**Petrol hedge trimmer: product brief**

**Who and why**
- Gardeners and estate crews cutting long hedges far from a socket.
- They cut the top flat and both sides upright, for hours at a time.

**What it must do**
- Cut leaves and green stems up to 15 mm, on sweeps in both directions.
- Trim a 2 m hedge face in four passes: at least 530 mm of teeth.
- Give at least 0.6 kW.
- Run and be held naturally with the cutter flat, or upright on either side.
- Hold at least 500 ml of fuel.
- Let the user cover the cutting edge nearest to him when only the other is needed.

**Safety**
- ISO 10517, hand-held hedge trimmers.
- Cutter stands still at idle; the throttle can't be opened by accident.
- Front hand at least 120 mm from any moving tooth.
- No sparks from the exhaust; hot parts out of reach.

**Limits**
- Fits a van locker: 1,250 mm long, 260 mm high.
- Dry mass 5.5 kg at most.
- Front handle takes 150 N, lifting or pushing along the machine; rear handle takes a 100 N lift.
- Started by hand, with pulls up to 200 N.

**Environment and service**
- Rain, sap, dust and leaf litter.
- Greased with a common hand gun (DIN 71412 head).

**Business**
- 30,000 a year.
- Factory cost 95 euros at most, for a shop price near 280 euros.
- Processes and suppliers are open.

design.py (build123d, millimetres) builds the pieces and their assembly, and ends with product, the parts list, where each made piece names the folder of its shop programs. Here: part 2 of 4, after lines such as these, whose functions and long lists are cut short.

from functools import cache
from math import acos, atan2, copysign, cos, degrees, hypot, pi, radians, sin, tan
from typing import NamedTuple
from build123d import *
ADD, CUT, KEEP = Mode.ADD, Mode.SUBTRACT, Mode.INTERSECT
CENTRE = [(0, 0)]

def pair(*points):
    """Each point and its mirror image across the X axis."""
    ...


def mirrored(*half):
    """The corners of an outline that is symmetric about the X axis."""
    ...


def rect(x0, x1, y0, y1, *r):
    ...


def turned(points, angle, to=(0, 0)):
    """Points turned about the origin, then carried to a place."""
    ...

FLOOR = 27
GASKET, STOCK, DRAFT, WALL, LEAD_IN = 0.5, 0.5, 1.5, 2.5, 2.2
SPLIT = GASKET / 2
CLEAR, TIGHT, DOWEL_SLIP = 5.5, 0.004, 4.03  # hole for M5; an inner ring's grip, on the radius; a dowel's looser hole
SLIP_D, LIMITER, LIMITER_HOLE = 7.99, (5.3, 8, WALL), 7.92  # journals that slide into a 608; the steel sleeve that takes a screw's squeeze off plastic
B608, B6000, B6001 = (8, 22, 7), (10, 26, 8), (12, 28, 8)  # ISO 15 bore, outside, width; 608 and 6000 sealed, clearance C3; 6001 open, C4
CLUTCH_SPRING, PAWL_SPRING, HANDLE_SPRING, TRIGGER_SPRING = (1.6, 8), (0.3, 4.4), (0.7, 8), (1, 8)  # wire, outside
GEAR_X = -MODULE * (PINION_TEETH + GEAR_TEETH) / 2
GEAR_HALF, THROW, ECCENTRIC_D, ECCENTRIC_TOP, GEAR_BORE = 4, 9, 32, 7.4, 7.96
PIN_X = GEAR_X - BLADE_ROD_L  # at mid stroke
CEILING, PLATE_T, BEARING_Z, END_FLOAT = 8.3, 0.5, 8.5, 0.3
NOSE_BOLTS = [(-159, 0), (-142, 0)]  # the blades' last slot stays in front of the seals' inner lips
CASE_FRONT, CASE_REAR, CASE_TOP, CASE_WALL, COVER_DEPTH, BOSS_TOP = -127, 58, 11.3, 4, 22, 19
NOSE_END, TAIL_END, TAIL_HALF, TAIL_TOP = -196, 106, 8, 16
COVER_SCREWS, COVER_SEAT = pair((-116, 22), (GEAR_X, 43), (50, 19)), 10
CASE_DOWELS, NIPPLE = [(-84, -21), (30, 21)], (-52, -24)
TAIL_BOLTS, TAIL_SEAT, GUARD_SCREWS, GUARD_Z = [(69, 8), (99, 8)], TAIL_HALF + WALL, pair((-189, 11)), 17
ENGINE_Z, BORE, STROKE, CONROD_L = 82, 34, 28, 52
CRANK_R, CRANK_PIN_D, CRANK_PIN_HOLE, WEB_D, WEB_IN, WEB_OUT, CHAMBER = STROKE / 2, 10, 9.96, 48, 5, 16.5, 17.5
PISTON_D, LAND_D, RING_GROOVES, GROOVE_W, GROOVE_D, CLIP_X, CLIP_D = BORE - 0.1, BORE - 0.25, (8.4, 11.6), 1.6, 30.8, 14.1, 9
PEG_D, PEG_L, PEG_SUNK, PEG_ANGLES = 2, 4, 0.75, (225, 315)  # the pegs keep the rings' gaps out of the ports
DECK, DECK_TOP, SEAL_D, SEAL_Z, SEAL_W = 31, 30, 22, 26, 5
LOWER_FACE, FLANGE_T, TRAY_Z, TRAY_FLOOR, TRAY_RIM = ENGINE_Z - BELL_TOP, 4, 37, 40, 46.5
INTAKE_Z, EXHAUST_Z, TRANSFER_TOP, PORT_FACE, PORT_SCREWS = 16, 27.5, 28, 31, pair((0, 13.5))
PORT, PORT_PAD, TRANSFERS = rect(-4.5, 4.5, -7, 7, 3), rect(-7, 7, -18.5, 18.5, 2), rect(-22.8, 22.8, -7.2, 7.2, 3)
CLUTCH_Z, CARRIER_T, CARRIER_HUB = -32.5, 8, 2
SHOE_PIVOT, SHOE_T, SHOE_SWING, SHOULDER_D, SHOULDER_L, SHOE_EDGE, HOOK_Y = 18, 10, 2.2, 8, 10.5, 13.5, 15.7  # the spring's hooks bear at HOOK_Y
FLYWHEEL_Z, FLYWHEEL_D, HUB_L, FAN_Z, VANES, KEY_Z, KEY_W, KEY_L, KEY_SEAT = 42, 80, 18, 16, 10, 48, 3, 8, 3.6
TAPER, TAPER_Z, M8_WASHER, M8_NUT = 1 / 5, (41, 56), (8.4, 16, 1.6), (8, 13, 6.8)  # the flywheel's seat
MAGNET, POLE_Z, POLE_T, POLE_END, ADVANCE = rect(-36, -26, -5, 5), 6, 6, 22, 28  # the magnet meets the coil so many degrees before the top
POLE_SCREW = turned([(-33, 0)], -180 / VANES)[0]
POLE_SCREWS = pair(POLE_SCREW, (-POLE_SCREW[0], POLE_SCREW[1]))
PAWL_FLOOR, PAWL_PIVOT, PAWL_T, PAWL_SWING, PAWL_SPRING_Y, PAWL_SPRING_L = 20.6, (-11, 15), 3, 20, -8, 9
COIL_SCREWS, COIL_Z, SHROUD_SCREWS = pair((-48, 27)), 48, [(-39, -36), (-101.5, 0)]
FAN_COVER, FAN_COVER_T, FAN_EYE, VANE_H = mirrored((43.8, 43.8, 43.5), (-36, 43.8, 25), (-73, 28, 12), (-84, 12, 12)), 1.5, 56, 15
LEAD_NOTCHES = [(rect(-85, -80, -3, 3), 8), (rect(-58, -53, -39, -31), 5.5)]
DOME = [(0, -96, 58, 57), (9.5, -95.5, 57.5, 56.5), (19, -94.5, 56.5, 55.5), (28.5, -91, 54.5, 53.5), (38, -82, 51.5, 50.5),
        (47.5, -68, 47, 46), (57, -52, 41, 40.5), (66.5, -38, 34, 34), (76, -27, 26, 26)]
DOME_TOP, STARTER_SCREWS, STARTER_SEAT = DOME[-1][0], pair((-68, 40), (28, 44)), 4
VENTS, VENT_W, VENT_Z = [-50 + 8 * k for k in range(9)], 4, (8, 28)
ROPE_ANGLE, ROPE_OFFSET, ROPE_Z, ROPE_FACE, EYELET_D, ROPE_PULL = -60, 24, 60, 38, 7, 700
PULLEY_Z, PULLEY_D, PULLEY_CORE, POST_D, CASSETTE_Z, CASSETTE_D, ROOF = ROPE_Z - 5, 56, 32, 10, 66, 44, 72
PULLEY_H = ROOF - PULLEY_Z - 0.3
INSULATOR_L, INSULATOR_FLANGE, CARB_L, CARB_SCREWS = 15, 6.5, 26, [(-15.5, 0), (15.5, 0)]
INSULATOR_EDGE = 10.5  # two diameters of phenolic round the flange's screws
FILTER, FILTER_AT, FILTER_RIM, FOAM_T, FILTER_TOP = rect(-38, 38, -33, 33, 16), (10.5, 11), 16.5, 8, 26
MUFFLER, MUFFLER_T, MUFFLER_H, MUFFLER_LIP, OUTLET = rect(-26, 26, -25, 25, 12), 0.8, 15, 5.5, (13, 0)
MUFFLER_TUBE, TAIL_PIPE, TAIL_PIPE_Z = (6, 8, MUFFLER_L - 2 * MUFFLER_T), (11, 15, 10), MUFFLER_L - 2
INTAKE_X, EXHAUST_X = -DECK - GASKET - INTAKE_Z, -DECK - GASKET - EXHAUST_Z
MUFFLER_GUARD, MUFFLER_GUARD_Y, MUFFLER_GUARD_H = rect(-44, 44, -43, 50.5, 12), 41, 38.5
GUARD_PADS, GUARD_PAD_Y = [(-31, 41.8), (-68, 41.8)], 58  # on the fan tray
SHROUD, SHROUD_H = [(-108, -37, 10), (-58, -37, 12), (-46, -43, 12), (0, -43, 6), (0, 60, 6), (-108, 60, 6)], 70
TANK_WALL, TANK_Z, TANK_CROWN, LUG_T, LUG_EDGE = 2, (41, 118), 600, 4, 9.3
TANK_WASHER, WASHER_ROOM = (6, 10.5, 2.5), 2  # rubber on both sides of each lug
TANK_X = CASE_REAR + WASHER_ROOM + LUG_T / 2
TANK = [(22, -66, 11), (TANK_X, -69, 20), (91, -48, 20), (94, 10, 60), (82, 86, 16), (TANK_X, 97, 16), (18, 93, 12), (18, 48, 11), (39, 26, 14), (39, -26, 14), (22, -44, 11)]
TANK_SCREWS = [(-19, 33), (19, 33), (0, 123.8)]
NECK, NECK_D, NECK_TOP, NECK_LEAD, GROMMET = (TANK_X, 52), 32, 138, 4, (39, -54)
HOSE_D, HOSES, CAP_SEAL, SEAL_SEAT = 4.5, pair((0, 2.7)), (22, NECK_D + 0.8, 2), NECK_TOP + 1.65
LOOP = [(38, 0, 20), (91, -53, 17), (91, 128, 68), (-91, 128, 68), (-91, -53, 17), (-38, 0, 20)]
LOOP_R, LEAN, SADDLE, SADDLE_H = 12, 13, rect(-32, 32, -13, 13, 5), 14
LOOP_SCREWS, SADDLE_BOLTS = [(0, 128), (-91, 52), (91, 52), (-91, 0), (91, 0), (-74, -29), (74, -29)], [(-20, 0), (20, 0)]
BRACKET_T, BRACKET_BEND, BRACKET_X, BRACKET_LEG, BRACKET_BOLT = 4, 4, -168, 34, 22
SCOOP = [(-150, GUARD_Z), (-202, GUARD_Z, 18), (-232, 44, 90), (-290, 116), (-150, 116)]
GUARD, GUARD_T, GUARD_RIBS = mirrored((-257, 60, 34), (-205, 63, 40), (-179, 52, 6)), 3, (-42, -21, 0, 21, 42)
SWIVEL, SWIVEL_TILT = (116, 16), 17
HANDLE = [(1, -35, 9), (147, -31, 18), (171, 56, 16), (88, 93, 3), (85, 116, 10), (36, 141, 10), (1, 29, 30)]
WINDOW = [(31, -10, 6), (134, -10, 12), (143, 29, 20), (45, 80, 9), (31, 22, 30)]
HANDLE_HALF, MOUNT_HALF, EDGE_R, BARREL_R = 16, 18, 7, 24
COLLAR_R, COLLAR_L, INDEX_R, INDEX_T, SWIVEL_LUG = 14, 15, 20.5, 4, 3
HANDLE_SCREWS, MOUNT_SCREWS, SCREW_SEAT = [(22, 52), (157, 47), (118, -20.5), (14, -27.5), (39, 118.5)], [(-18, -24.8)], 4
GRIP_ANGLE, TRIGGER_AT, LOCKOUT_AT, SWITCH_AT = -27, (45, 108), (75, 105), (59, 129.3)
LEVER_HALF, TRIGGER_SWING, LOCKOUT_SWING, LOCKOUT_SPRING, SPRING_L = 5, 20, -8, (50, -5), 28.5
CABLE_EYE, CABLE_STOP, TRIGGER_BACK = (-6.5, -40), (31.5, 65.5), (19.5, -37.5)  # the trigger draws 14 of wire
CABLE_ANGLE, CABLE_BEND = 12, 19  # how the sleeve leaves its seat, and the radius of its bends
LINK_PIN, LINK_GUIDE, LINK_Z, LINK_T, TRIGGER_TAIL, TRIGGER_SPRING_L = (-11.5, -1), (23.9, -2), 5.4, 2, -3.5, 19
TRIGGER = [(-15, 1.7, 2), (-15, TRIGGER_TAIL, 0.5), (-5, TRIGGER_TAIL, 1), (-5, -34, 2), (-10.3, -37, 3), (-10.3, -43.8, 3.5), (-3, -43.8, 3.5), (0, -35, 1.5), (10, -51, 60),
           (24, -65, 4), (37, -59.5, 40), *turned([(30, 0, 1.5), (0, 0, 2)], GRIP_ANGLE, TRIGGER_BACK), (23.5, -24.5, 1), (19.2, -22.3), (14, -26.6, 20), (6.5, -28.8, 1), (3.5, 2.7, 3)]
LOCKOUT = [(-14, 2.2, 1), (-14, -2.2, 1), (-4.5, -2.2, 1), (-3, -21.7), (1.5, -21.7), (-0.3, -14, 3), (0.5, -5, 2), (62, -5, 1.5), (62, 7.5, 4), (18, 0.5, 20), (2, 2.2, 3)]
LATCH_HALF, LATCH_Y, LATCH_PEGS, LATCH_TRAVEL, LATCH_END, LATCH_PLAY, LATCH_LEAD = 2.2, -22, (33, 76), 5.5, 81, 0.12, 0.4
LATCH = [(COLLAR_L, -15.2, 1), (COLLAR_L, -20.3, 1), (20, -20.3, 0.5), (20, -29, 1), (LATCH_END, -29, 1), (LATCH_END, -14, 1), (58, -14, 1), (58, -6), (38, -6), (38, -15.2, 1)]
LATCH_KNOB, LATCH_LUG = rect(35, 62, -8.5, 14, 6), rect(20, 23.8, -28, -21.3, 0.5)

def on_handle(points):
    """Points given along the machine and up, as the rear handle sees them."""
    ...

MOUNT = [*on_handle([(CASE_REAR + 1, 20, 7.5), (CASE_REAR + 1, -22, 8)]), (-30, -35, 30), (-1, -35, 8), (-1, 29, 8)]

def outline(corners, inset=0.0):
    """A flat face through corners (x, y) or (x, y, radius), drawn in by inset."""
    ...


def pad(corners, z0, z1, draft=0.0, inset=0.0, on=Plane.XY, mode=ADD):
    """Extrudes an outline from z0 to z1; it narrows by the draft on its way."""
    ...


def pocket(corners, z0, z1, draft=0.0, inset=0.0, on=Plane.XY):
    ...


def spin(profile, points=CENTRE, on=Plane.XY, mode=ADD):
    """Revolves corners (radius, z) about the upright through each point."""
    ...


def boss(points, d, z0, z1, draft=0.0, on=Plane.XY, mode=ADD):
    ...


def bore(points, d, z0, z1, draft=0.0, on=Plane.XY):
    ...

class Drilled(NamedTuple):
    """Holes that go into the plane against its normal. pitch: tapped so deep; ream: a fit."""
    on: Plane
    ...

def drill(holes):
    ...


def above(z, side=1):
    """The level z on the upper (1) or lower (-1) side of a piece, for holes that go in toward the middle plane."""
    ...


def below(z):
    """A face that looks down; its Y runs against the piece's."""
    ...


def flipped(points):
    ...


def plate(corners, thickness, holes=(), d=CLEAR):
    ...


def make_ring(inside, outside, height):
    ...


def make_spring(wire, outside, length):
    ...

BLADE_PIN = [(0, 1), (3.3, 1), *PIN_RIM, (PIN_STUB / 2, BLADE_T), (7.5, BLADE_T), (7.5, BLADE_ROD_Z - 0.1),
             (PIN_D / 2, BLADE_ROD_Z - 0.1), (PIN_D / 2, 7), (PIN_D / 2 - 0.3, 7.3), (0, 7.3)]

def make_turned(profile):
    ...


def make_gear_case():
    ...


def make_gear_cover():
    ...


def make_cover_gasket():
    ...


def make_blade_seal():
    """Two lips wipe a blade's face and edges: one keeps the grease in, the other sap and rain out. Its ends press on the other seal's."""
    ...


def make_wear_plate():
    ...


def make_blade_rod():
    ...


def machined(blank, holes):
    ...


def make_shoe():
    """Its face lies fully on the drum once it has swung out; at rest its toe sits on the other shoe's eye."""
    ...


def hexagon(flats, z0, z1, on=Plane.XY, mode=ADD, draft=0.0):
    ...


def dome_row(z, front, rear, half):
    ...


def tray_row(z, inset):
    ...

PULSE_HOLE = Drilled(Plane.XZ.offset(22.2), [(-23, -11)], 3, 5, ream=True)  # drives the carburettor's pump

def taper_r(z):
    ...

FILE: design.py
@cache
def flywheel_casting():
    with BuildPart() as part:
        boss(CENTRE, FLYWHEEL_D + 2 * STOCK + 0.4, FAN_Z, 4.5, 1)
        bore(CENTRE, FLYWHEEL_D - 8, 4.5, POLE_Z + POLE_T, 2.5)
        for s in (1, -1):
            pocket(rect(s * 20, s * 50, -POLE_END - 0.5, POLE_END + 0.5), 4.5, POLE_Z + POLE_T, 2)
        pad(rect(-39.5, MAGNET[0][0] - 0.1, -4.5, 4.5, 0.8), POLE_Z + POLE_T, 4.5, 2)  # keeps the magnet from flying out
        for rib in (rect(22, 39.5, -4.9, 4.9, 0.8), rect(22, 25.6, -24, 24, 0.8)):  # they keep the idle shoes from turning, and with them offset the magnet's weight
            pad(rib, POLE_Z + POLE_T, 4.5, 2)
        spin([(0, POLE_Z), (2.1, POLE_Z), (2.1, FAN_Z - 2.4), (4.5, FAN_Z), (0, FAN_Z)], POLE_SCREWS, mode=CUT)
        boss(CENTRE, 24, FAN_Z, 0, DRAFT)
        boss(CENTRE, 24, FAN_Z, HUB_L, DRAFT)
        bore(CENTRE, 8, 0, HUB_L, DRAFT)
        for k in range(VANES):
            pad(turned(rect(21, 38.5, 3.8, 6.2, 0.9), 360 * k / VANES - 9), FAN_Z, FAN_Z + VANE_H, DRAFT)
    return Rot(Z=-ADVANCE) * part.part


def pole_compact():
    """Leads the flux from the magnet to the rim."""
    inner, side = MAGNET[2]
    with BuildPart() as part:
        with BuildSketch() as sketch:
            add(outline(rect(-FLYWHEEL_D, inner, side, POLE_END)))
            Circle(FLYWHEEL_D / 2, mode=KEEP)
            fillet(sketch.vertices(), 1)
        extrude(amount=POLE_T)
    return part.part


POLE_HOLE = Drilled(above(POLE_T), [POLE_SCREW], 4, POLE_T + 1.4, 0.7)


HUB_HOLE, KEYWAY_TO = 8.5, KEY_SEAT + KEY_W + 0.2
HUB_TAPER = [(taper_r(FLYWHEEL_Z + z), z) for z in (0, HUB_L - 1)]


def make_flywheel():
    with BuildPart() as part:
        add(flywheel_casting())
        spin(rect(FLYWHEEL_D / 2, FLYWHEEL_D, 0, FAN_Z), mode=CUT)
        spin([(0, 0), *HUB_TAPER, (0, HUB_L - 1)], mode=CUT)
        bore(CENTRE, HUB_HOLE, 0, HUB_L)
        pocket(rect(0, KEYWAY_TO, -KEY_W / 2, KEY_W / 2), 0, HUB_L)
    return part.part


def fan_hood(inset):
    with BuildPart() as part:
        pad(FAN_COVER, 0, FLYWHEEL_Z + FAN_Z + VANE_H + 3 - TRAY_RIM - inset, 1, inset)
        fillet(part.edges().group_by(Axis.Z)[-1], 2.2 - inset)
    return part.part


def make_fan_cover():
    """Parts the fan's inlet from its outlet: air from the vents enters by the eye and can only leave over the cylinder."""
    with BuildPart() as part:
        extrude(tray_row(0, 0.35), FAN_COVER_T)
        boss(STARTER_SCREWS, 13, 0, FAN_COVER_T)
        add(fan_hood(0))
        add(fan_hood(FAN_COVER_T), mode=CUT)
        bore(CENTRE, FAN_EYE, 0, 40)
        bore(STARTER_SCREWS, CLEAR, 0, FAN_COVER_T)
        pocket(rect(CASE_REAR - 3.5, CASE_REAR + 1, -3.5, 3.5), FAN_COVER_T, FAN_COVER_T - 0.6)  # clears the housing's gate mark
        for corners, top in LEAD_NOTCHES:
            pocket(corners, 0, top, 2)
    return part.part


# Starter

PAWL = [(-2.5, -14.7, 0.4), (2.5, -14.7, 0.4), (2.5, -5, 1), (5, -2, 3), (5, 2, 3), (2.5, 5, 1), (2.5, 9, 1), (-2.5, 9, 1), (-2.5, 5, 1), (-5, 2, 3), (-5, -2, 3), (-2.5, -5, 1),
        *((x, PAWL_SPRING_Y + y) for x, y in ((-2.5, 0.8), (-4.5, 0.8), (-4.5, -0.8), (-2.5, -0.8)))]
PAWL_SIDES = (Plane.XY, Plane.XY.rotated((0, 0, 180)))  # two, so that the pulley's post takes no side load from them
PAWL_SPRING_AT = (PAWL_PIVOT[0] - 2.5, PAWL_PIVOT[1] + PAWL_SPRING_Y)


def make_pawl():
    return plate(PAWL, PAWL_T, CENTRE, 5.1)


def pawl_carrier_casting():
    x, y = PAWL_SPRING_AT[0] - PAWL_SPRING_L, PAWL_SPRING_AT[1]
    with BuildPart() as part:
        boss(CENTRE, 55, PAWL_FLOOR, PAWL_FLOOR - 3, 0.5)
        boss(CENTRE, 15.5, PAWL_FLOOR - 1, 0, 1)
        bore(CENTRE, 6.6, PAWL_FLOOR, 0, 1)
        for side in PAWL_SIDES:
            boss([PAWL_PIVOT], 9.5, PAWL_FLOOR - 1, PAWL_FLOOR - 8, DRAFT, side)
            boss([PAWL_PIVOT], 9, PAWL_FLOOR, PAWL_FLOOR + 0.9, on=side)
            boss(turned([(4.5, 7.5)], -PAWL_SWING, PAWL_PIVOT), 4.06, PAWL_FLOOR, PAWL_FLOOR + 4, DRAFT, side)
            boss(turned([(-4, 6)], 0, PAWL_PIVOT), 3.04, PAWL_FLOOR, PAWL_FLOOR + 4, DRAFT, side)  # the pawl's tail rests here, so the ratchet goes in between the pawls
            pad(rect(x - 2, x + 2.5, y - 4.2, y + 4.2, 0.8), PAWL_FLOOR, PAWL_FLOOR + 5, DRAFT, on=side)
            pocket(rect(x, x + 4, y - 2.4, y + 2.4), PAWL_FLOOR + 5, PAWL_FLOOR, on=side)
        bore(turned(pair((0, 20)), 100), 5, PAWL_FLOOR, PAWL_FLOOR - 3)  # for a pin spanner
    return part.part


PAWL_CARRIER_HOLES = [Drilled(below(0), CENTRE, 8, PAWL_FLOOR + 2, 1), Drilled(above(PAWL_FLOOR + 0.9), [PAWL_PIVOT, *turned([PAWL_PIVOT], 180)], 4, 10.4, 0.7)]
RATCHET = [p for k in range(4) for p in turned([(-12, 0), (-8, 0), (-7, 8, 2)], -90 * k)]


def make_pulley():
    r, core = PULLEY_D / 2, PULLEY_CORE / 2
    with BuildPart() as part:
        spin([(0, 0), (r, 0), (r, 2.2), (core, 2.7), (core, 7.3), (r, 7.8), (r, 10), (core - 2.4, 10), (core - 2.6, 2.5), (7.7, 2.5), (7.5, 10), (7.5, PULLEY_H), (0, PULLEY_H)])
        pad(RATCHET, 0, -13.2, 0.5, -0.1)
        bore(CENTRE, POST_D + 0.5, PULLEY_H, 0, 0.5)
        bore(CENTRE, 13.2, -13.2, 0, 0.5)
        pocket(rect(4, 9, -1.6, 1.6), PULLEY_H, CASSETTE_Z - PULLEY_Z, 0.5)  # takes the recoil spring's dog
        bore([(0, 5)], 3.6, core - 4, core + 1, on=Plane.YZ)  # the rope is knotted behind this hole
    return part.part


DORMER = turned(rect(18, ROPE_FACE + 0.2, ROPE_OFFSET - 9, ROPE_OFFSET + 9, 4), ROPE_ANGLE)
ROPE = Plane(turned([(ROPE_FACE, ROPE_OFFSET)], ROPE_ANGLE)[0] + (ROPE_Z,), (-sin(radians(ROPE_ANGLE)), cos(radians(ROPE_ANGLE)), 0), (cos(radians(ROPE_ANGLE)), sin(radians(ROPE_ANGLE)), 0))


@cache
def dome(inset):
    """The starter housing's skin, or a surface that far inside it."""
    rows = []
    for row, a, b in zip(DOME, DOME[:1] + DOME, DOME[1:] + DOME[-1:]):
        front, rear, half = (inset * hypot(1, (b[k] - a[k]) / (b[0] - a[0])) for k in (1, 2, 3))
        rows.append(dome_row(row[0], row[1] + front, row[2] - rear, row[3] - half))
    with BuildPart() as part:
        loft(rows)
        if inset:
            split(bisect_by=Plane.XY.offset(DOME_TOP - inset), keep=Keep.BOTTOM)
        pad(DORMER, ROPE_Z - 22, ROPE_Z + 8 - inset, 0.6, inset)
    return part.part


def starter_moulding():
    with BuildPart() as part:
        boss(STARTER_SCREWS, 15, 0, 50, -0.5)
        add(dome(WALL / 2), mode=KEEP)
        add(dome(0) - dome(WALL))
        boss(STARTER_SCREWS, 14, 0, STARTER_SEAT, DRAFT)
        bore(STARTER_SCREWS, 10.4, STARTER_SEAT, 60, -0.5)
        bore(STARTER_SCREWS, CLEAR, 0, STARTER_SEAT)
        boss(CENTRE, CASSETTE_D + 2, DOME_TOP - 2, ROOF)  # thicker under the post
        boss(CENTRE, POST_D + 0.25, DOME_TOP - 1, PULLEY_Z - 0.3, 0.5)
        bore(CENTRE, 4.2, PULLEY_Z - 0.3, DOME_TOP - WALL, 0.5)
        r = CASSETTE_D / 2
        spin([(r + 0.1, DOME_TOP - 2), (r + 2.1, DOME_TOP - 2), (r + 2, CASSETTE_Z), (r + 0.2, CASSETTE_Z)])
        pocket(rect(-r - 3, -r + 1, -2.2, 2.2), CASSETTE_Z, CASSETTE_Z + 4, 1)
        bore(CENTRE, 47, DOME_TOP, DOME_TOP - 0.5)
        for x in VENTS:
            for s in (1, -1):
                pocket(rect(x - VENT_W / 2, x + VENT_W / 2, *VENT_Z, 1.5), s * 70, s * 40, 0.5, -0.15, Plane.XZ)
        pocket(rect(-100, -90, -3.5, 3.5), 0, 6.5, 2)  # plug lead
        pocket(rect(-58, -53, -60, -42), 0, 3, 2)  # stop leads
    return part.part


ROPE_HOLE = [Drilled(ROPE, CENTRE, EYELET_D, 4.5)]


GRIP, GRIP_L = rect(-27, 27, -7.5, 7.5, 5), 20

def make_starter_grip():
    with BuildPart() as part:
        pad(GRIP, GRIP_L, 8, 3)
        fillet(part.edges().group_by(Axis.Z)[0], 2.5)
        spin([(0, 0), (4.95, 0), (5, 4), (5.8, 8.5), (0, 8.5)])
        pocket(GRIP, GRIP_L, 8 + WALL, 3, WALL)
        bore(CENTRE, 8, 11, 3, 12)
        bore(CENTRE, 3.5, 0, 3)
    return part.part


# Intake and exhaust

NUT_FLOOR = 6.5


def make_insulator():
    with BuildPart() as part:
        end = PORT_SCREWS[0][1] + INSULATOR_EDGE
        pad(rect(-INSULATOR_EDGE, INSULATOR_EDGE, -end, end, 10), 0, INSULATOR_FLANGE, 1)
        pad(rect(-23, 23, -9, 9, 8), 0, INSULATOR_L, 1)
        bore(CENTRE, 10.5, INSULATOR_L, 0, 1)
        bore(PORT_SCREWS, CLEAR + 0.1, INSULATOR_FLANGE, 0, 1)
        bore(CARB_SCREWS, CLEAR + 0.2, INSULATOR_L, NUT_FLOOR, 1)
        for x, y in CARB_SCREWS:
            hexagon(8.15, NUT_FLOOR, 0, Plane((x, y, 0)), CUT, -0.5)  # for a steel nut
    return part.part


def make_carb_gasket():
    with BuildPart() as part:
        add(plate(rect(-21, 21, -8.5, 8.5, 8), GASKET, CARB_SCREWS))
        Hole(5.25)
    return part.part


CARB_ON_BASE = [(x - FILTER_AT[0], y - FILTER_AT[1]) for x, y in CENTRE + CARB_SCREWS]


def make_filter_base():
    with BuildPart() as part:
        pad(FILTER, 0, WALL)
        pad(FILTER, WALL, WALL + 1.5, inset=WALL + 0.2)
        pad(FILTER, WALL, FILTER_RIM, 1, 4.5)
        pocket(FILTER, FILTER_RIM, WALL, 1, 6.4)
        boss(CENTRE, 11, WALL, FILTER_RIM, 1)
        bore(CENTRE, 6, FILTER_RIM, FILTER_RIM - 8.5)
        bore(CENTRE, 5.6, FILTER_RIM - 8.5, WALL, 1)
        boss([(18, 15), (-18, 15), (18, -15), (-10, -21)], 3.5, WALL, FILTER_RIM - FOAM_T, 1)  # carry the foam
        bore(CARB_ON_BASE[:1], 10, 0, WALL)
        bore(CARB_ON_BASE[1:], LIMITER_HOLE, 0, WALL + 0.01)
    return part.part


def make_foam():
    with BuildPart() as part:
        pad(FILTER, 0, FOAM_T, inset=5.4)  # oversize, so that no dust passes its edges
        Hole(4.5)
    return part.part


def filter_shell(inset):
    with BuildPart() as part:
        pad(FILTER, WALL, FILTER_TOP - inset, 2, inset)
        fillet(part.edges().group_by(Axis.Z)[-1], 8 - inset)
        bore(CENTRE, 24 + 2 * inset, FILTER_TOP, FILTER_RIM + WALL - inset, 8)
    return part.part


def make_filter_cover():
    with BuildPart() as part:
        add(filter_shell(0))
        add(filter_shell(WALL), mode=CUT)
        Hole(CLEAR / 2)
        for x in (-10, 10):
            pocket(rect(x - 8, x + 8, -36, -28), WALL, WALL + 6, 3)  # air inlets
    return part.part


def muffler_form(inset, top):
    """The drawn cup, bottom on z = 0, with its flange; inset: 0 for the outer skin, the thickness for the inner."""
    with BuildPart() as part:
        pad(MUFFLER, inset, MUFFLER_H, inset=inset)
        fillet(part.edges().group_by(Axis.Z)[0], 4 - inset)
        pad(MUFFLER, MUFFLER_H - MUFFLER_T + inset, top, inset=-MUFFLER_LIP - 10 * (top > MUFFLER_H))
        fillet([e for e in part.edges().filter_by_position(Axis.Z, MUFFLER_H - MUFFLER_T + inset - 0.01, MUFFLER_H - MUFFLER_T + inset + 0.01)
                if outline(MUFFLER, -1).is_inside((e @ 0.5).project_to_plane(Plane.XY))], 2.4 + inset)
    return part.part


def make_muffler(outer):
    with BuildPart() as part:
        add(muffler_form(0, MUFFLER_H))
        add(muffler_form(MUFFLER_T, MUFFLER_H + 5), mode=CUT)
        bore(PORT_SCREWS, CLEAR, 0, MUFFLER_T)
        if outer:
            bore(flipped([OUTLET]), TAIL_PIPE[1] + 0.1, 0, MUFFLER_T)
        else:
            pocket(PORT, 0, MUFFLER_T)
    return part.part


def make_baffle():
    """Parts the muffler into two chambers; its holes lie out of line with both port and outlet."""
    with BuildPart() as part:
        pad(MUFFLER, 0, MUFFLER_T, inset=-MUFFLER_LIP)
        bore(PORT_SCREWS, MUFFLER_TUBE[1] + 0.1, 0, MUFFLER_T)
        bore(pair((-19, 4.5), (-16, 13.5)), 6, 0, MUFFLER_T)
    return part.part


TAIL_PIPE_THREAD = [Drilled(above(TAIL_PIPE[2]), CENTRE, 12, TAIL_PIPE[2] + 2, 1)]
MUFFLER_GUARD_SCREWS, MUFFLER_GUARD_SEAT = [(EXHAUST_X - x, z) for x, z in GUARD_PADS], GUARD_PAD_Y - MUFFLER_GUARD_Y


@cache
def cup(corners, height, radius, inset):
    with BuildPart() as part:
        pad(corners, 0, height - inset, DRAFT, inset)
        fillet(part.edges().group_by(Axis.Z)[-1], radius - inset)
    return part.part


def muffler_guard_body(inset):
    return cup(tuple(MUFFLER_GUARD), MUFFLER_GUARD_H, 6, inset)


def make_muffler_guard():
    seat, top = MUFFLER_GUARD_SEAT, MUFFLER_GUARD_H
    with BuildPart() as part:
        boss(MUFFLER_GUARD_SCREWS, 14.6, seat, top, -1)
        add(muffler_guard_body(WALL / 2), mode=KEEP)
        add(muffler_guard_body(0) - muffler_guard_body(WALL))
        bore(MUFFLER_GUARD_SCREWS, 10.4, seat + WALL, top, -1)
        bore(MUFFLER_GUARD_SCREWS, LIMITER_HOLE, seat, seat + WALL)
        pocket([(-50, 0), (-50, seat), (-25, seat), (0, 9.5), (12, 7), (18, 0)], -TRAY_Z + 1, -60, on=Plane.XZ)  # clears the fan tray
        bore([OUTLET], 34, top - WALL, top)
        for x in (-32, -23, -14):
            pocket(rect(x - 2.2, x + 2.2, -30, 26, 2), top - WALL, top)
    return part.part


def shroud_body(inset):
    return cup(tuple(SHROUD), SHROUD_H, 4, inset)


SHROUD_OPENINGS = [(rect(-120, -100, -12.5, 12.5), 46), (rect(-120, -100, -26, 26), 15), (rect(-72, 0, -50, -25), 58)]  # plug, front handle's screws, insulator


def make_shroud():
    """Leads the fan's air along the fins; the fan tray is its roof, and the heat shield its far side."""
    with BuildPart() as part:
        boss(SHROUD_SCREWS, 7, SHROUD_H, SHROUD_H - 12, 1)
        add(shroud_body(WALL / 2), mode=KEEP)
        add(shroud_body(0) - shroud_body(WALL))
        pad(rect(-120, -34, -50, 36), 0, SHROUD_H, -1, 1, mode=KEEP)
        for corners, top in SHROUD_OPENINGS:
            pocket(corners, 0, top, 1, -0.8)
        pocket([(0, -30), (-52, -30), (-72, -29, 8), (-90, -14, 8), (-90, 14, 8), (-72, 31, 8), (-72, 50), (0, 50)], SHROUD_H - WALL, SHROUD_H)
        bore(SHROUD_SCREWS, 2.9, SHROUD_H - 12, SHROUD_H, 0.5)
    return part.part


# Tank

def neck_thread(play, start, turns):
    z = NECK_TOP - 11 + NECK_LEAD * start
    path = Edge.make_helix(NECK_LEAD, NECK_LEAD / 2, NECK_D / 2, center=(0, 0, z))
    section = Plane.XZ * outline(mirrored((NECK_D / 2 - 0.5, 1.4 + play), (NECK_D / 2 + 1.6 + play, 0.5 + play)))
    half_turn = Solid.sweep(Pos(Z=z) * section, Wire([path]), is_frenet=True)
    return [Pos(Z=NECK_LEAD * k / 2) * Rot(Z=180 * k) * half_turn for k in range(round(2 * turns))]


@cache
def tank_body(inset):
    low, high = TANK_Z
    with BuildPart() as part:
        pad(TANK, 0, 200, inset=inset)
        for z in (low + TANK_CROWN, high - TANK_CROWN):
            boss([(TANK_X, z)], 2 * (TANK_CROWN - inset), -200, 200, on=Plane.XZ, mode=KEEP)
        fillet(part.edges() - part.edges().filter_by(Axis.Z), 9 - inset)
        r, root = NECK_D / 2 - inset, high + 2.5 - inset * tan(pi / 8)
        spin([(0, root - 6), (r + 6, root - 6), (r, root), (r, NECK_TOP), (0, NECK_TOP)], [NECK])
    return part.part


@cache
def tank_outside():
    with BuildPart() as part:
        add(tank_body(0))
        half, low = TANK_SCREWS[1][0] + LUG_EDGE, TANK_SCREWS[1][1] - LUG_EDGE
        pad(rect(-half, half, low, TANK_Z[0] + 1.7, 1), TANK_X - LUG_T / 2, TANK_X + LUG_T / 2, on=Plane.YZ)
        pad(rect(-LUG_EDGE, LUG_EDGE, TANK_Z[1] - 1.7, TANK_SCREWS[2][1] + LUG_EDGE, 1), TANK_X - LUG_T / 2, TANK_X + LUG_T / 2, on=Plane.YZ)
        add([Pos(*NECK) * turn for turn in neck_thread(0, 0, 2)])
    return part.part


TANK_HOLES = [Drilled(Plane.YZ.offset(TANK_X + LUG_T / 2), TANK_SCREWS, 6.6, LUG_T + 1), Drilled(above(TANK_Z[1]), [GROMMET], 12, 5)]


def make_tank():
    with BuildPart() as part:
        add(tank_outside())
        add(tank_body(TANK_WALL), mode=CUT)
        for half, z, up in ((27.5, TANK_Z[0] + TANK_WALL, 1), (8.5, TANK_Z[1] - TANK_WALL, -1)):  # where the lugs are pinched shut
            pocket([(TANK_X - 1.6, z + up * 0.1), (TANK_X, z - up * 1.3), (TANK_X + 1.6, z + up * 0.1)], -half, half, on=Plane.XZ)
        drill(TANK_HOLES)
    return part.part


# Handles

def screw_bosses(points, heads, top):
    """Bosses for 3.5 tapping screws: in the shell that takes the heads, or in the one that takes the threads."""
    boss(points, 10.6 if heads else 7, 0, top, -1)


def screw_holes(points, heads, top):
    if heads:
        bore(points, 7, SCREW_SEAT, 30, -1)
        bore(points, 4.2, 0, SCREW_SEAT)
        bore(points[:1], 6.2, 0, 1.5)  # the first spigot locates the shell
        bore(points[1:], 6.8, 0, 1.5)
    else:
        boss(points, 6, 0, -1.3)
        bore(points, 2.9, -1.3, top - 2.2, 0.5)


@cache
def loop_body(inset):
    """Half the tube of the front handle, with the saddle; the section's centre lies under the parting, for draft."""
    path, r, sunk = outline(LOOP).outer_wire(), LOOP_R + 0.4 - inset, 0.4
    with BuildPart() as part:
        with BuildSketch(Plane(path @ 0, (0, 0, 1), path % 0)):
            with Locations((-sunk, 0)):
                Circle(r)
            split(bisect_by=Plane.YZ)
        sweep(path=path, is_frenet=False)
        pad(SADDLE, 0, SADDLE_H - inset, DRAFT, inset)
    return part.part


def make_loop_shell(front):
    with BuildPart() as part:
        screw_bosses(LOOP_SCREWS, front, LOOP_R)
        boss(SADDLE_BOLTS, 10.5, 0, SADDLE_H, -1)
        add(loop_body(WALL / 2), mode=KEEP)
        add(loop_body(0) - loop_body(WALL))
        screw_holes(LOOP_SCREWS, front, LOOP_R)
        bore(SADDLE_BOLTS, CLEAR, 0, SADDLE_H, -0.5)
        if not front:
            pocket(rect(-3, 3, LOOP[2][1] + 9, LOOP[2][1] + 14), 0, 0.6)  # clears the other shell's gate mark
    return part.part


BRACKET_ANGLE = 90 - LEAN
FLANGE = Plane((BRACKET_X - BRACKET_BEND * sin(radians(BRACKET_ANGLE)), 0, BRACKET_T + BRACKET_BEND * (1 - cos(radians(BRACKET_ANGLE)))), (0, -1, 0), (-cos(radians(LEAN)), 0, -sin(radians(LEAN))))
BRACKET_HALF = 28
BRACKET_FOOT = [(BRACKET_X + 8, BRACKET_HALF, 4), (NOSE_BOLTS[1][0] + 9, 9, 5)]


def make_bracket():
    with BuildPart() as part:
        pad(mirrored((BRACKET_X, BRACKET_HALF), *BRACKET_FOOT), 0, BRACKET_T)
        revolve(part.faces().sort_by(Axis.X)[0], Axis((BRACKET_X, 0, BRACKET_T + BRACKET_BEND), (0, 1, 0)), BRACKET_ANGLE)
        pad([(-BRACKET_HALF, 0), (BRACKET_HALF, 0), (BRACKET_HALF, BRACKET_LEG, 6), (-BRACKET_HALF, BRACKET_LEG, 6)], 0, BRACKET_T, on=FLANGE)
        bore(NOSE_BOLTS, CLEAR, 0, BRACKET_T)
        bore([(x, BRACKET_BOLT) for x, _ in SADDLE_BOLTS], CLEAR, 0, BRACKET_T, on=FLANGE)
    return part.part


def make_hand_guard():
    with BuildPart() as ribs:
        for y in GUARD_RIBS:
            pad(rect(-243, -199, y - 1.3, y + 1.3, 0.7), GUARD_Z, 70, 0.5)
        pad(SCOOP, -70, 70, inset=1, on=Plane.XZ, mode=KEEP)
        pocket(SCOOP, -70, 70, inset=GUARD_T + 4, on=Plane.XZ)
    with BuildPart() as part:
        pad(SCOOP, -70, 70, on=Plane.XZ)
        pocket(SCOOP, -70, 70, inset=GUARD_T, on=Plane.XZ)
        pad(GUARD, GUARD_Z, 85, 1, mode=KEEP)
        add(ribs.part)
        bore(GUARD_SCREWS, CLEAR, GUARD_Z, GUARD_Z + GUARD_T)
    return part.part


def half_disc(r, x0, x1, draft=1.0):
    """The upper half of a drum on the swivel's axis; its ends lean in."""
    with BuildPart() as part:
        pad(rect(x0, x1, -40, 40), 0, r + 1, draft)
        boss([(0, -0.02 * r)], 2 * r, x0 - 1, x1 + 1, on=Plane.YZ, mode=KEEP)
    return part.part


GRIP_LINE, BARREL_RINGS = turned([(0, -7), (1.2, -7), (1.2, -0.6), (70, -0.6), (70, 0.6), (1.2, 0.6), (1.2, 7), (0, 7)], -24, (85, 77)), (18, 24)


def barrel_ring(x):
    with BuildPart() as part:
        spin([(BARREL_R - 0.6, x), (BARREL_R + 0.4, x - 1.5), (BARREL_R + 0.4, x + 1.5)], [(0, -0.02 * BARREL_R)], Plane.YZ)
        split(bisect_by=Plane.XY.offset(HANDLE_HALF))
    return part.part


@cache
def handle_body(inset):
    with BuildPart() as part:
        pad(HANDLE, 0, HANDLE_HALF - inset, DRAFT, inset)
        pocket(WINDOW, 0, HANDLE_HALF, -DRAFT, -inset)
        fillet(part.edges().group_by(Axis.Z)[-1], EDGE_R - inset)
        add(half_disc(BARREL_R - inset, 0.1 + inset, 30 - inset))
        if not inset:
            pocket(GRIP_LINE, HANDLE_HALF, HANDLE_HALF - 0.5)
            for x in BARREL_RINGS:
                add(barrel_ring(x), mode=CUT)
    return part.part


def on_trigger(points, swing=0):
    return turned(points, swing, TRIGGER_AT)


def on_lockout(points, swing=0):
    return turned(points, GRIP_ANGLE + swing, LOCKOUT_AT)


STOP_R = 2.75
LEVER_STOPS = [*on_trigger(turned([(10, STOP_R)], GRIP_ANGLE, TRIGGER_BACK), TRIGGER_SWING), *on_lockout([(-11, -2.2 - STOP_R)]), *on_lockout([(59, -5 - STOP_R)], LOCKOUT_SWING)]
SWITCH_ANGLE = -27


def on_cable(points):
    return turned(points, CABLE_ANGLE, CABLE_STOP)


def spring_seat(points, angle, z=0):
    pad(turned(mirrored((1.8, 6), (-5, 6), (-5, 4.3), (0.08, 4.3)), angle, *points), z, HANDLE_HALF - WALL / 2, -0.5)


def make_handle_shell(near):
    guide, over = LATCH_HALF + LATCH_PLAY, LINK_Z + LINK_T + 0.2
    with BuildPart() as part:
        screw_bosses(HANDLE_SCREWS, near, HANDLE_HALF)
        boss([TRIGGER_AT, LOCKOUT_AT], 8.4, LEVER_HALF + 0.25, HANDLE_HALF, -1)
        boss(LEVER_STOPS, 2 * STOP_R, 0, HANDLE_HALF, -0.5)
        boss([(x, LATCH_Y) for x in LATCH_PEGS], 4, 0, HANDLE_HALF, -0.5)
        for x in LATCH_PEGS:
            pad(rect(x - 0.8, x + 0.8, LATCH_Y - 6, LATCH_Y + 6), guide, HANDLE_HALF, -0.5)
        spring_seat([(LATCH_END + SPRING_L, LATCH_Y)], 0)
        spring_seat(on_lockout([(LOCKOUT_SPRING[0], LOCKOUT_SPRING[1] - SPRING_L)]), GRIP_ANGLE - 90)
        pad(on_cable(rect(-7, -4.6, -3.9, 3.9)), 2.1, HANDLE_HALF, -0.5)  # keeps the throttle cable's sleeve in its seat
        pad(rect(COLLAR_L - 2.8, COLLAR_L - 0.4, -BARREL_R, BARREL_R), 0, BARREL_R, -0.5)
        pad(rect(2.5, COLLAR_L - 2, SWIVEL_LUG + 0.08, SWIVEL_LUG + 2.2), COLLAR_R - 1, BARREL_R, -0.5)  # ends the swivel's turn
        pad(rect(COLLAR_L + INDEX_T + 0.6, COLLAR_L + INDEX_T + 3, -20.8, -13), guide, BARREL_R, -0.5)  # backs the latch's nose
        pad(turned(rect(-2.5, 6, -1.5, 1.5), 0, LINK_GUIDE), over * near, BARREL_R, -0.5)
        if near:  # with that rib, it keeps the interlock link on its pins
            pad(rect(28, 38, 90, 91.6), over, HANDLE_HALF, -0.5)
        add(handle_body(WALL / 2), mode=KEEP)
        add(handle_body(0) - handle_body(WALL))
        if not near:
            pad(turned(rect(-2.5, 2.5, -1.5, 1.5), 0, LINK_GUIDE), 0, 0.2 - LINK_Z, 0.5)
            boss([LINK_GUIDE], 2.9, 0.2 - LINK_Z, 0.1 - over)
            boss(on_trigger([(-5 - STOP_R, -29)]), 2 * STOP_R, 0, HANDLE_HALF - 1, -0.5)  # the trigger rests here
            spring_seat(on_trigger([(LINK_PIN[0], TRIGGER_TAIL - TRIGGER_SPRING_L)]), -90, 0.2 - LINK_Z)
            pad(on_cable(mirrored((1.2, 3.9), (-5.5, 3.9), (-5.5, 2.1), (-1.2, 2.1))), -1.9, HANDLE_HALF - WALL / 2, -0.5)  # the sleeve's seat, slit for the wire
            pocket(on_cable(rect(-2, 2, -0.8, 0.8)), -1.9, 0.8, 1)
        bore(CENTRE, 2 * COLLAR_R + 0.25, -1, COLLAR_L, on=Plane.YZ)
        screw_holes(HANDLE_SCREWS, near, HANDLE_HALF - 1)
        bore([TRIGGER_AT, LOCKOUT_AT], 4.25, 0, HANDLE_HALF - WALL)
        pocket([(37.5, 63), (46, 63), (89.8, 54.5), (94.3, 58.5), (52, 81), (41, 75)], 0, LEVER_HALF + 0.4, 1)
        pocket(on_lockout(rect(8, 63.2, -10, 2.5)), 0, LEVER_HALF + 0.4, 1)
        pocket(rect(37.3, 58.5 + LATCH_TRAVEL, -14, -8), 0, LATCH_HALF + 0.3)
        pocket(turned(rect(-9.55, 9.55, -5, 3), SWITCH_ANGLE, SWITCH_AT), 0, 6.4, 0.5)
    return part.part if near else mirror(part.part, Plane.XY)


@cache
def mount_body(inset):
    with BuildPart() as part:
        pad(MOUNT, 0, MOUNT_HALF - inset, DRAFT, inset)
        fillet(part.edges().group_by(Axis.Z)[-1], EDGE_R - inset)
        add(half_disc(BARREL_R - inset, -24 + inset, -0.1 - inset))
    return part.part


NOTCH = mirrored(*((x, LATCH_HALF + LATCH_PLAY) for x in (COLLAR_L - 1, COLLAR_L + INDEX_T + 1)))  # square flanks, so that a twist can't push the latch out

def make_mount(near):
    bolts = on_handle(TAIL_BOLTS)
    with BuildPart() as collar:
        boss(CENTRE, 2 * COLLAR_R, -2, COLLAR_L + 1, on=Plane.YZ)
        split(bisect_by=Plane.XY)
        add(half_disc(INDEX_R, COLLAR_L, COLLAR_L + INDEX_T))
        pad(rect(4.5, COLLAR_L - 4, -20, 1 - COLLAR_R), 0, SWIVEL_LUG)
        pocket(NOTCH, COLLAR_R + 0.8, 22, on=Plane.XZ)  # notch for straight ahead
        pocket(NOTCH, COLLAR_R + 0.8, 22, -0.5)  # notch for a quarter turn
    with BuildPart() as part:
        screw_bosses(MOUNT_SCREWS, near, MOUNT_HALF)
        boss(bolts, 17, TAIL_HALF, BARREL_R, -1)
        add(mount_body(WALL / 2), mode=KEEP)
        add(mount_body(0) - mount_body(WALL))
        add(collar.part)
        bore(CENTRE, 2 * COLLAR_R - 6, -4, 30, on=Plane.YZ)
        screw_holes(MOUNT_SCREWS, near, MOUNT_HALF - 1)
        pocket(on_handle(rect(CASE_REAR - 1, CASE_REAR + 6, 0, TAIL_TOP + 0.3)), 0, TAIL_HALF + 2.2, 0.5)
        pocket(rect(-40, -24, 17, 32), 0, 5, 1)  # cable and leads
        bore(bolts, LIMITER_HOLE, TAIL_HALF, TAIL_SEAT)
        bore(bolts, 12.5, TAIL_SEAT, 30, -1)
    return part.part if near else mirror(part.part, Plane.XY)


def lever(corners, *hollows):
    """A moulded lever on two trunnions, cored from both sides."""
    for s in (1, -1):
        pad(corners, 0, s * LEVER_HALF, 1)
        boss(CENTRE, 4, 0, s * 11)
        for hollow in hollows:
            pocket(hollow, s * LEVER_HALF, s * 1.3, 1)


def make_trigger():
    with BuildPart() as part:
        lever(TRIGGER, [(-3.2, -2.4, 1), (2, -2.4, 1), (4.5, -31.5, 2), (15, -28.6, 10), (19.6, -25.8, 0.6), (16.5, -38.5, 3), (42, -51.5, 0.8), (35.8, -57.5, 30), (24.6, -62.3, 2),
                        (11.8, -49.6, 60), (1, -33, 2), (-3.2, -37, 0.8)], rect(-9, -2.4, -1.6, 0.5, 0.6))
        bore([CABLE_EYE], 4, -LEVER_HALF, LEVER_HALF)  # for the cable's nipple and wire
        pocket(turned(rect(0, 8, -1.1, 1.1), 180, CABLE_EYE), LEVER_HALF, 0, 1)
        boss([LINK_PIN], 4, 0, 10)
        boss([(LINK_PIN[0], 0)], 4.4, -TRIGGER_TAIL - 0.5, 4 - TRIGGER_TAIL, 8, Plane.XZ)
    return part.part


LINK = [(37.7, 111.2, 4.1), (29.3, 111.2, 4.1), (29.3, 104, 3), (31, 101, 3), (28.4, 52, 20), (22.6, 27, 20), (22.6, 10, 3), (20.2, 7, 3), (20.2, -6.5, 3), (24.2, -10, 2),
        (24.2, -21, 1), (27.6, -21, 1), (27.6, 27, 20), (33.4, 52, 20), (36, 101, 3), (37.7, 104, 3)]


def make_link():
    """The trigger pushes its tip down behind the latch's lug: no throttle while the handle is unlatched, and no unlatching under throttle."""
    with BuildPart() as part:
        add(plate(LINK, LINK_T, on_trigger([LINK_PIN]), 4.2))
        with BuildSketch():
            with Locations((LINK_GUIDE[0], LINK_GUIDE[1] + 2)):
                SlotOverall(8, 3.15, rotation=90)
        extrude(amount=LINK_T, mode=CUT)
    return part.part


def make_lockout():
    with BuildPart() as part:
        lever(LOCKOUT, [(3, -3.2, 0.6), (59.7, -3.2, 1), (59.7, 4.7, 2), (18, -1.2, 20), (3, -0.4, 0.6)], rect(-2.7, -0.9, -6, -2.3, 0.6))
        boss([(LOCKOUT_SPRING[0], 0)], 4.4, 4.5, 9, 8, Plane.XZ)
    return part.part


def make_latch():
    with BuildPart() as part:
        pad(LATCH, -LATCH_HALF, LATCH_HALF)
        pad(mirrored((COLLAR_L, LATCH_HALF - LATCH_LEAD), (COLLAR_L + 2 * LATCH_LEAD, LATCH_HALF + LATCH_LEAD), (LATCH_END, 5)), 0, 30, on=Plane.XZ, mode=KEEP)  # the nose's lead-in
        pad(LATCH_LUG, LATCH_HALF, LINK_Z + LINK_T + 0.6, 0.5)
        for s in (1, -1):
            pad(LATCH_KNOB, 0, s * 9, 1)
            pocket(LATCH_KNOB, s * 9, s * 1.5, 1, WALL)
        with BuildSketch():
            with Locations([(x - LATCH_TRAVEL / 2, LATCH_Y) for x in LATCH_PEGS]):  # the pegs stop it at both ends
                SlotOverall(LATCH_TRAVEL + 4.1, 4.3)
        extrude(amount=LATCH_HALF, both=True, mode=CUT)
        boss([(LATCH_Y, 0)], 4.2, LATCH_END - 0.5, LATCH_END + 5, 5, Plane.YZ)
    return part.part


# Bought parts

def make_screw(d, length, head_d, head_h):
    return make_turned([(0, -length), (d / 2, -length), (d / 2, 0), (head_d / 2, 0), (head_d / 2, head_h), (0, head_h)])


def make_hex(d, flats, height, length=0):
    """A nut, or with a length a bolt."""
    with BuildPart() as part:
        hexagon(flats, 0, height)
        boss(CENTRE, d, 0, -length) if length else Hole(d / 2)
    return part.part


def bearing_rings(size):
    d, outside, width = size
    return make_ring(d + 0.35 * (outside - d), outside, width), make_ring(d, d + 0.32 * (outside - d), width)


def make_open_ring(inside, outside, height, gap, notch=None):
    with BuildPart() as part:
        add(make_ring(inside, outside, height))
        pocket(rect(-gap / 2, gap / 2, 0, outside), 0, height)
        if notch:
            pocket(notch, 0, height)
    return part.part


def make_nipple():
    with BuildPart() as part:
        boss(CENTRE, 6, 0, -5.5)
        pad(rect(-4.5, 4.5, -4.5, 4.5, 1), 0, 12.5)
        spin([(0, 4), (3, 4), (2, 8), (3.2, 10.5), (2, 13), (0, 13)], [(0, 8)], Plane.XZ)
    return part.part


def make_spark_arrestor():
    with BuildPart() as part:
        hexagon(14, 0, 8)
        spin([(0, 0), (6, 0), (6, -8), (5.2, -8), (5.2, -20), (0, -20)])
        bore(CENTRE, 9, -20, 8)
    return part.part


def make_key():
    with BuildPart() as part:
        with BuildSketch():
            SlotOverall(KEY_L, KEY_W)
        extrude(amount=KEY_W)
    return part.part


def make_spark_plug():
    with BuildPart() as part:
        spin([(0, -9.5), (5, -9.5), (5, 0), (7.5, 0), (7.5, 9), (4.5, 9), (4.5, 21), (2, 21), (2, 26), (0, 26)])
        hexagon(16, 3, 8)
    return part.part


def make_plug_cap():
    with BuildPart() as part:
        spin([(4.35, 11), (9, 11), (9, 29, 4), (0, 29), (0, 26), (2, 26), (2, 21), (4.35, 21)])
        boss([(0, 22)], 10, 5.5, 18, 4, Plane.YZ)
    return part.part


def make_coil():
    with BuildPart() as part:
        pad(mirrored((-54, 32, 3), (-42, 32, 3), (-42, 19), (-30, 19), (-30, 12), (-48, 12)), 0, 6)
        pad(rect(-72, -46, -11, 11, 4), -5, 13)
        bore(CENTRE, FLYWHEEL_D + 0.6, -5, 13)
        bore(COIL_SCREWS, CLEAR, 0, 6)
    return part.part


THROTTLE_AT, THROTTLE_ARM, THROTTLE_SWING, CARB_NIPPLES = (0, 14, CARB_L / 2), 10.5, 75, [(-12, z) for z in (6, 13, 20)]
ADJUSTER = (18, 3.6)


def make_throttle_valve():
    with BuildPart() as part:
        spin([(0, 7), (3, 7), (3, 0), (6, 0), (6, -2), (0, -2)])
        pad(rect(0, THROTTLE_ARM + 2.5, -2.5, 2.5, 2), -0.5, -2)
        boss([(THROTTLE_ARM, 0)], 4.5, -2, -6)  # the swivel that takes the wire
    return part.part


def make_carburettor():
    with BuildPart() as part:
        pad(rect(-21, 21, -7, 7, 6), 0, CARB_L)
        pad(rect(-13, 13, -17, 14, 2), 0, CARB_L)
        spin([(0, 17), (11, 17), (11, 20), (8, 20), (8, 30, 7), (0, 30)], [(0, CARB_L / 2)], Plane.XZ)  # primer bulb
        boss(CARB_NIPPLES, 3.2, 13, 21, on=Plane.YZ)  # pulse, fuel and return
        pad(rect(11, 13, 13, 23), 0, 9)
        boss([ADJUSTER], 7, 13, 22, on=Plane.YZ)  # cable adjuster
        bore([ADJUSTER], 4.2, 11, 22, on=Plane.YZ)
        pad(rect(-24, -12, 9, 11), 19, 25)  # choke lever
        bore(CENTRE, 10, 0, CARB_L)
        bore(CARB_SCREWS, CLEAR, 0, CARB_L)
        bore([(0, CARB_L / 2)], 6.05, -14, -7, on=Plane.XZ)
    return part.part


def make_knob():
    with BuildPart() as part:
        spin([(0, -10), (2.5, -10), (2.5, 0), (9, 0), (9, 4, 1), (0, 4)])
        pad(rect(-8.5, 8.5, -2.5, 2.5, 2), 4, 11, 3)
    return part.part


def make_fuel_cap():
    with BuildPart() as part:
        spin([(0, SEAL_SEAT), (NECK_D / 2 + 0.3, SEAL_SEAT), (NECK_D / 2 + 0.3, NECK_TOP - 14), (21, NECK_TOP - 14), (20.5, NECK_TOP + 5, 3), (0, NECK_TOP + 5)])
        add(neck_thread(0.25, -2, 4), mode=CUT)
        with PolarLocations(21.8, 10):
            with Locations((0, 0, NECK_TOP)):
                Cylinder(2, 20, mode=CUT)
    return part.part


def make_grommet():
    with BuildPart() as part:
        spin([(0, -4.5), (5.8, -4.5), (7.5, -2), (6.7, -2), (6.7, 0), (8, 0), (8, 2), (0, 2)])  # the tank's hole squeezes it by a tenth
        bore(HOSES, HOSE_D - 0.3, -5, 2)
    return part.part


def make_recoil_case():
    with BuildPart() as part:
        add(make_ring(19.1, CASSETTE_D, ROOF - CASSETTE_Z))
        pad(rect(-CASSETTE_D / 2 - 2, -CASSETTE_D / 2 + 1, -2, 2), 0, 3.8)
    return part.part


def make_recoil_arbor():
    with BuildPart() as part:
        add(make_ring(15.1, 19, 5.6))
        pad(rect(5.6, 8, -1.5, 1.5), 0, 5.6)
    return part.part


def make_switch():
    with BuildPart() as part:
        pad(rect(-9.5, 9.5, -6.35, 6.35), -11, 0)
        pad(rect(-10.5, 10.5, -7.5, 7.5), 0, 2)
        pad([(-8.3, 2), (8.3, 2), (8.3, 5.1), (-8.3, 3)], -5, 5, on=Plane.XZ)
        for x in (-3.5, 3.5):
            pad(rect(x - 0.4, x + 0.4, -2.4, 2.4), -17.1, -11)
    return part.part


# Where the groups sit
MACHINE = Pos(Z=FLOOR)
FLIP = Rot(X=180)
ENGINE = MACHINE * Pos(Z=ENGINE_Z)
BORE_AXIS = ENGINE * Plane((0, 0, 0), (0, 0, 1), (-1, 0, 0)).location
CYLINDER = BORE_AXIS * Pos(Z=DECK + GASKET)
PISTON_AT = BORE_AXIS * Pos(Z=CRANK_R + CONROD_L)
INTAKE = ENGINE * Plane((INTAKE_X, -PORT_FACE - GASKET, 0), (1, 0, 0), (0, -1, 0)).location
EXHAUST = ENGINE * Plane((EXHAUST_X, PORT_FACE + GASKET, 0), (-1, 0, 0), (0, 1, 0)).location
CARB = INTAKE * Pos(Z=INSULATOR_L + GASKET)
THROTTLE = CARB * Pos(THROTTLE_AT) * Rot(X=90) * Rot(Z=-90 - THROTTLE_SWING / 2)
MUFFLER_COVER = EXHAUST * Pos(Z=MUFFLER_GUARD_Y - PORT_FACE - GASKET)
AIR_BOX = CARB * Pos(*FILTER_AT, CARB_L + GASKET)
CLUTCH = ENGINE * Pos(Z=CLUTCH_Z - CARRIER_HUB - CARRIER_T)
SHOES = CLUTCH * Pos(Z=-SHOULDER_L / 2)
FLYWHEEL = ENGINE * Pos(Z=FLYWHEEL_Z)
POLES = FLYWHEEL * Rot(Z=-ADVANCE)
PAWL_CARRIER = FLYWHEEL * Pos(Z=HUB_L + M8_WASHER[2] + M8_NUT[2])
PAWLS = [PAWL_CARRIER * side.location * Pos(*PAWL_PIVOT, PAWL_FLOOR + 1) for side in PAWL_SIDES]
STARTER = ENGINE * Pos(Z=TRAY_RIM + FAN_COVER_T)
ROPE_OUT = STARTER * ROPE.location
BRACKET = MACHINE * Pos(Z=CASE_TOP)
FRONT = BRACKET * FLANGE.location * Pos(0, BRACKET_BOLT, -SADDLE_H)
REAR = MACHINE * Plane.XZ.location * Pos(*SWIVEL) * Rot(Z=SWIVEL_TILT)
TRIGGER_FRAME = REAR * Pos(*TRIGGER_AT)
LOCKOUT_FRAME = REAR * Pos(*LOCKOUT_AT) * Rot(Z=GRIP_ANGLE)
SWITCH = REAR * Pos(*SWITCH_AT) * Rot(Z=SWITCH_ANGLE) * Rot(X=-90)
FUEL_FILTER = MACHINE * Pos(*NECK, TANK_Z[0] + TANK_WALL)
TANK_LUGS, TOGGLE = MACHINE * Plane.YZ.offset(TANK_X).location, MACHINE * Pos(*NECK, TANK_Z[1] - 16)
PULSE = ENGINE * PULSE_HOLE.on.location * Pos(*PULSE_HOLE.points[0])
SIDES = (MACHINE, MACHINE * FLIP)


def each(frame, points, z, part, turn=Location()):
    return [frame * Pos(x, y, z) * turn * part for x, y in points]


if __name__ == "__main__":
    m5 = {length: make_screw(5, length, 8.5, 5) for length in (12, 16, 20, 30, 40, 45, 50)}
    washer, limiter, m8_nut = make_ring(5.3, 10, 1), make_ring(*LIMITER), make_hex(*M8_NUT)
    limited = [*(CARB * Pos(x, y, CARB_L + GASKET) for x, y in CARB_SCREWS), *(MUFFLER_COVER * Pos(x, y, MUFFLER_GUARD_SEAT) for x, y in MUFFLER_GUARD_SCREWS),
               *(REAR * Pos(x, y) * side * Pos(Z=TAIL_HALF) for side in (Location(), FLIP) for x, y in on_handle(TAIL_BOLTS))]
    lock_nut, tapping, dowel = make_hex(5, 8, 6.2), make_screw(3.5, 13, 6.6, 2.9), make_ring(0, 4, 10)
    outer_608, inner_608 = bearing_rings(B608)
    outer_6000, inner_6000 = bearing_rings(B6000)
    outer_6001, inner_6001 = bearing_rings(B6001)
    places_608 = [MACHINE * Pos(GEAR_X, 0, BEARING_Z), MACHINE * FLIP * Pos(GEAR_X, 0, BEARING_Z), MACHINE * FLIP * Pos(Z=BEARING_Z)]
    ends = (ENGINE, ENGINE * FLIP)
    pins = [side * Pos(PIN_X - s * THROW, 0) for side, s in zip(SIDES, (1, -1))]
    blade_pin, blade_rod, blade_seal, wear_plate = make_turned(BLADE_PIN), make_blade_rod(), make_blade_seal(), make_wear_plate()
    pole, pawl, carb_gasket = machined(pole_compact(), [POLE_HOLE]), make_pawl(), make_carb_gasket()
    shoe, spring = make_shoe(), make_spring(*HANDLE_SPRING, SPRING_L)
    piston_ring = make_open_ring(31.2, BORE - 0.04, 1.5, 0.25, rect(-1.15, 1.15, 0, BORE / 2 - PEG_SUNK + 0.15))  # its ends close over the peg
    clip, seal = make_open_ring(CLIP_D - 1.8, CLIP_D, 0.8, 3), make_ring(B6001[0], SEAL_D, SEAL_W)
    tank_washer, shoulder = make_ring(*TANK_WASHER), LUG_T + 2 * WASHER_ROOM
    assembly = Compound(children=[
        MACHINE * make_gear_case(),  # Gear case-1
        MACHINE * make_gear_cover(),  # Gear cover-1
        MACHINE * Pos(Z=-SPLIT) * make_cover_gasket(),  # Cover gasket-1
        *each(MACHINE, COVER_SCREWS, -COVER_SEAT, m5[20], FLIP),  # Cover screw
        *each(MACHINE, CASE_DOWELS, -5, dowel),  # Dowel
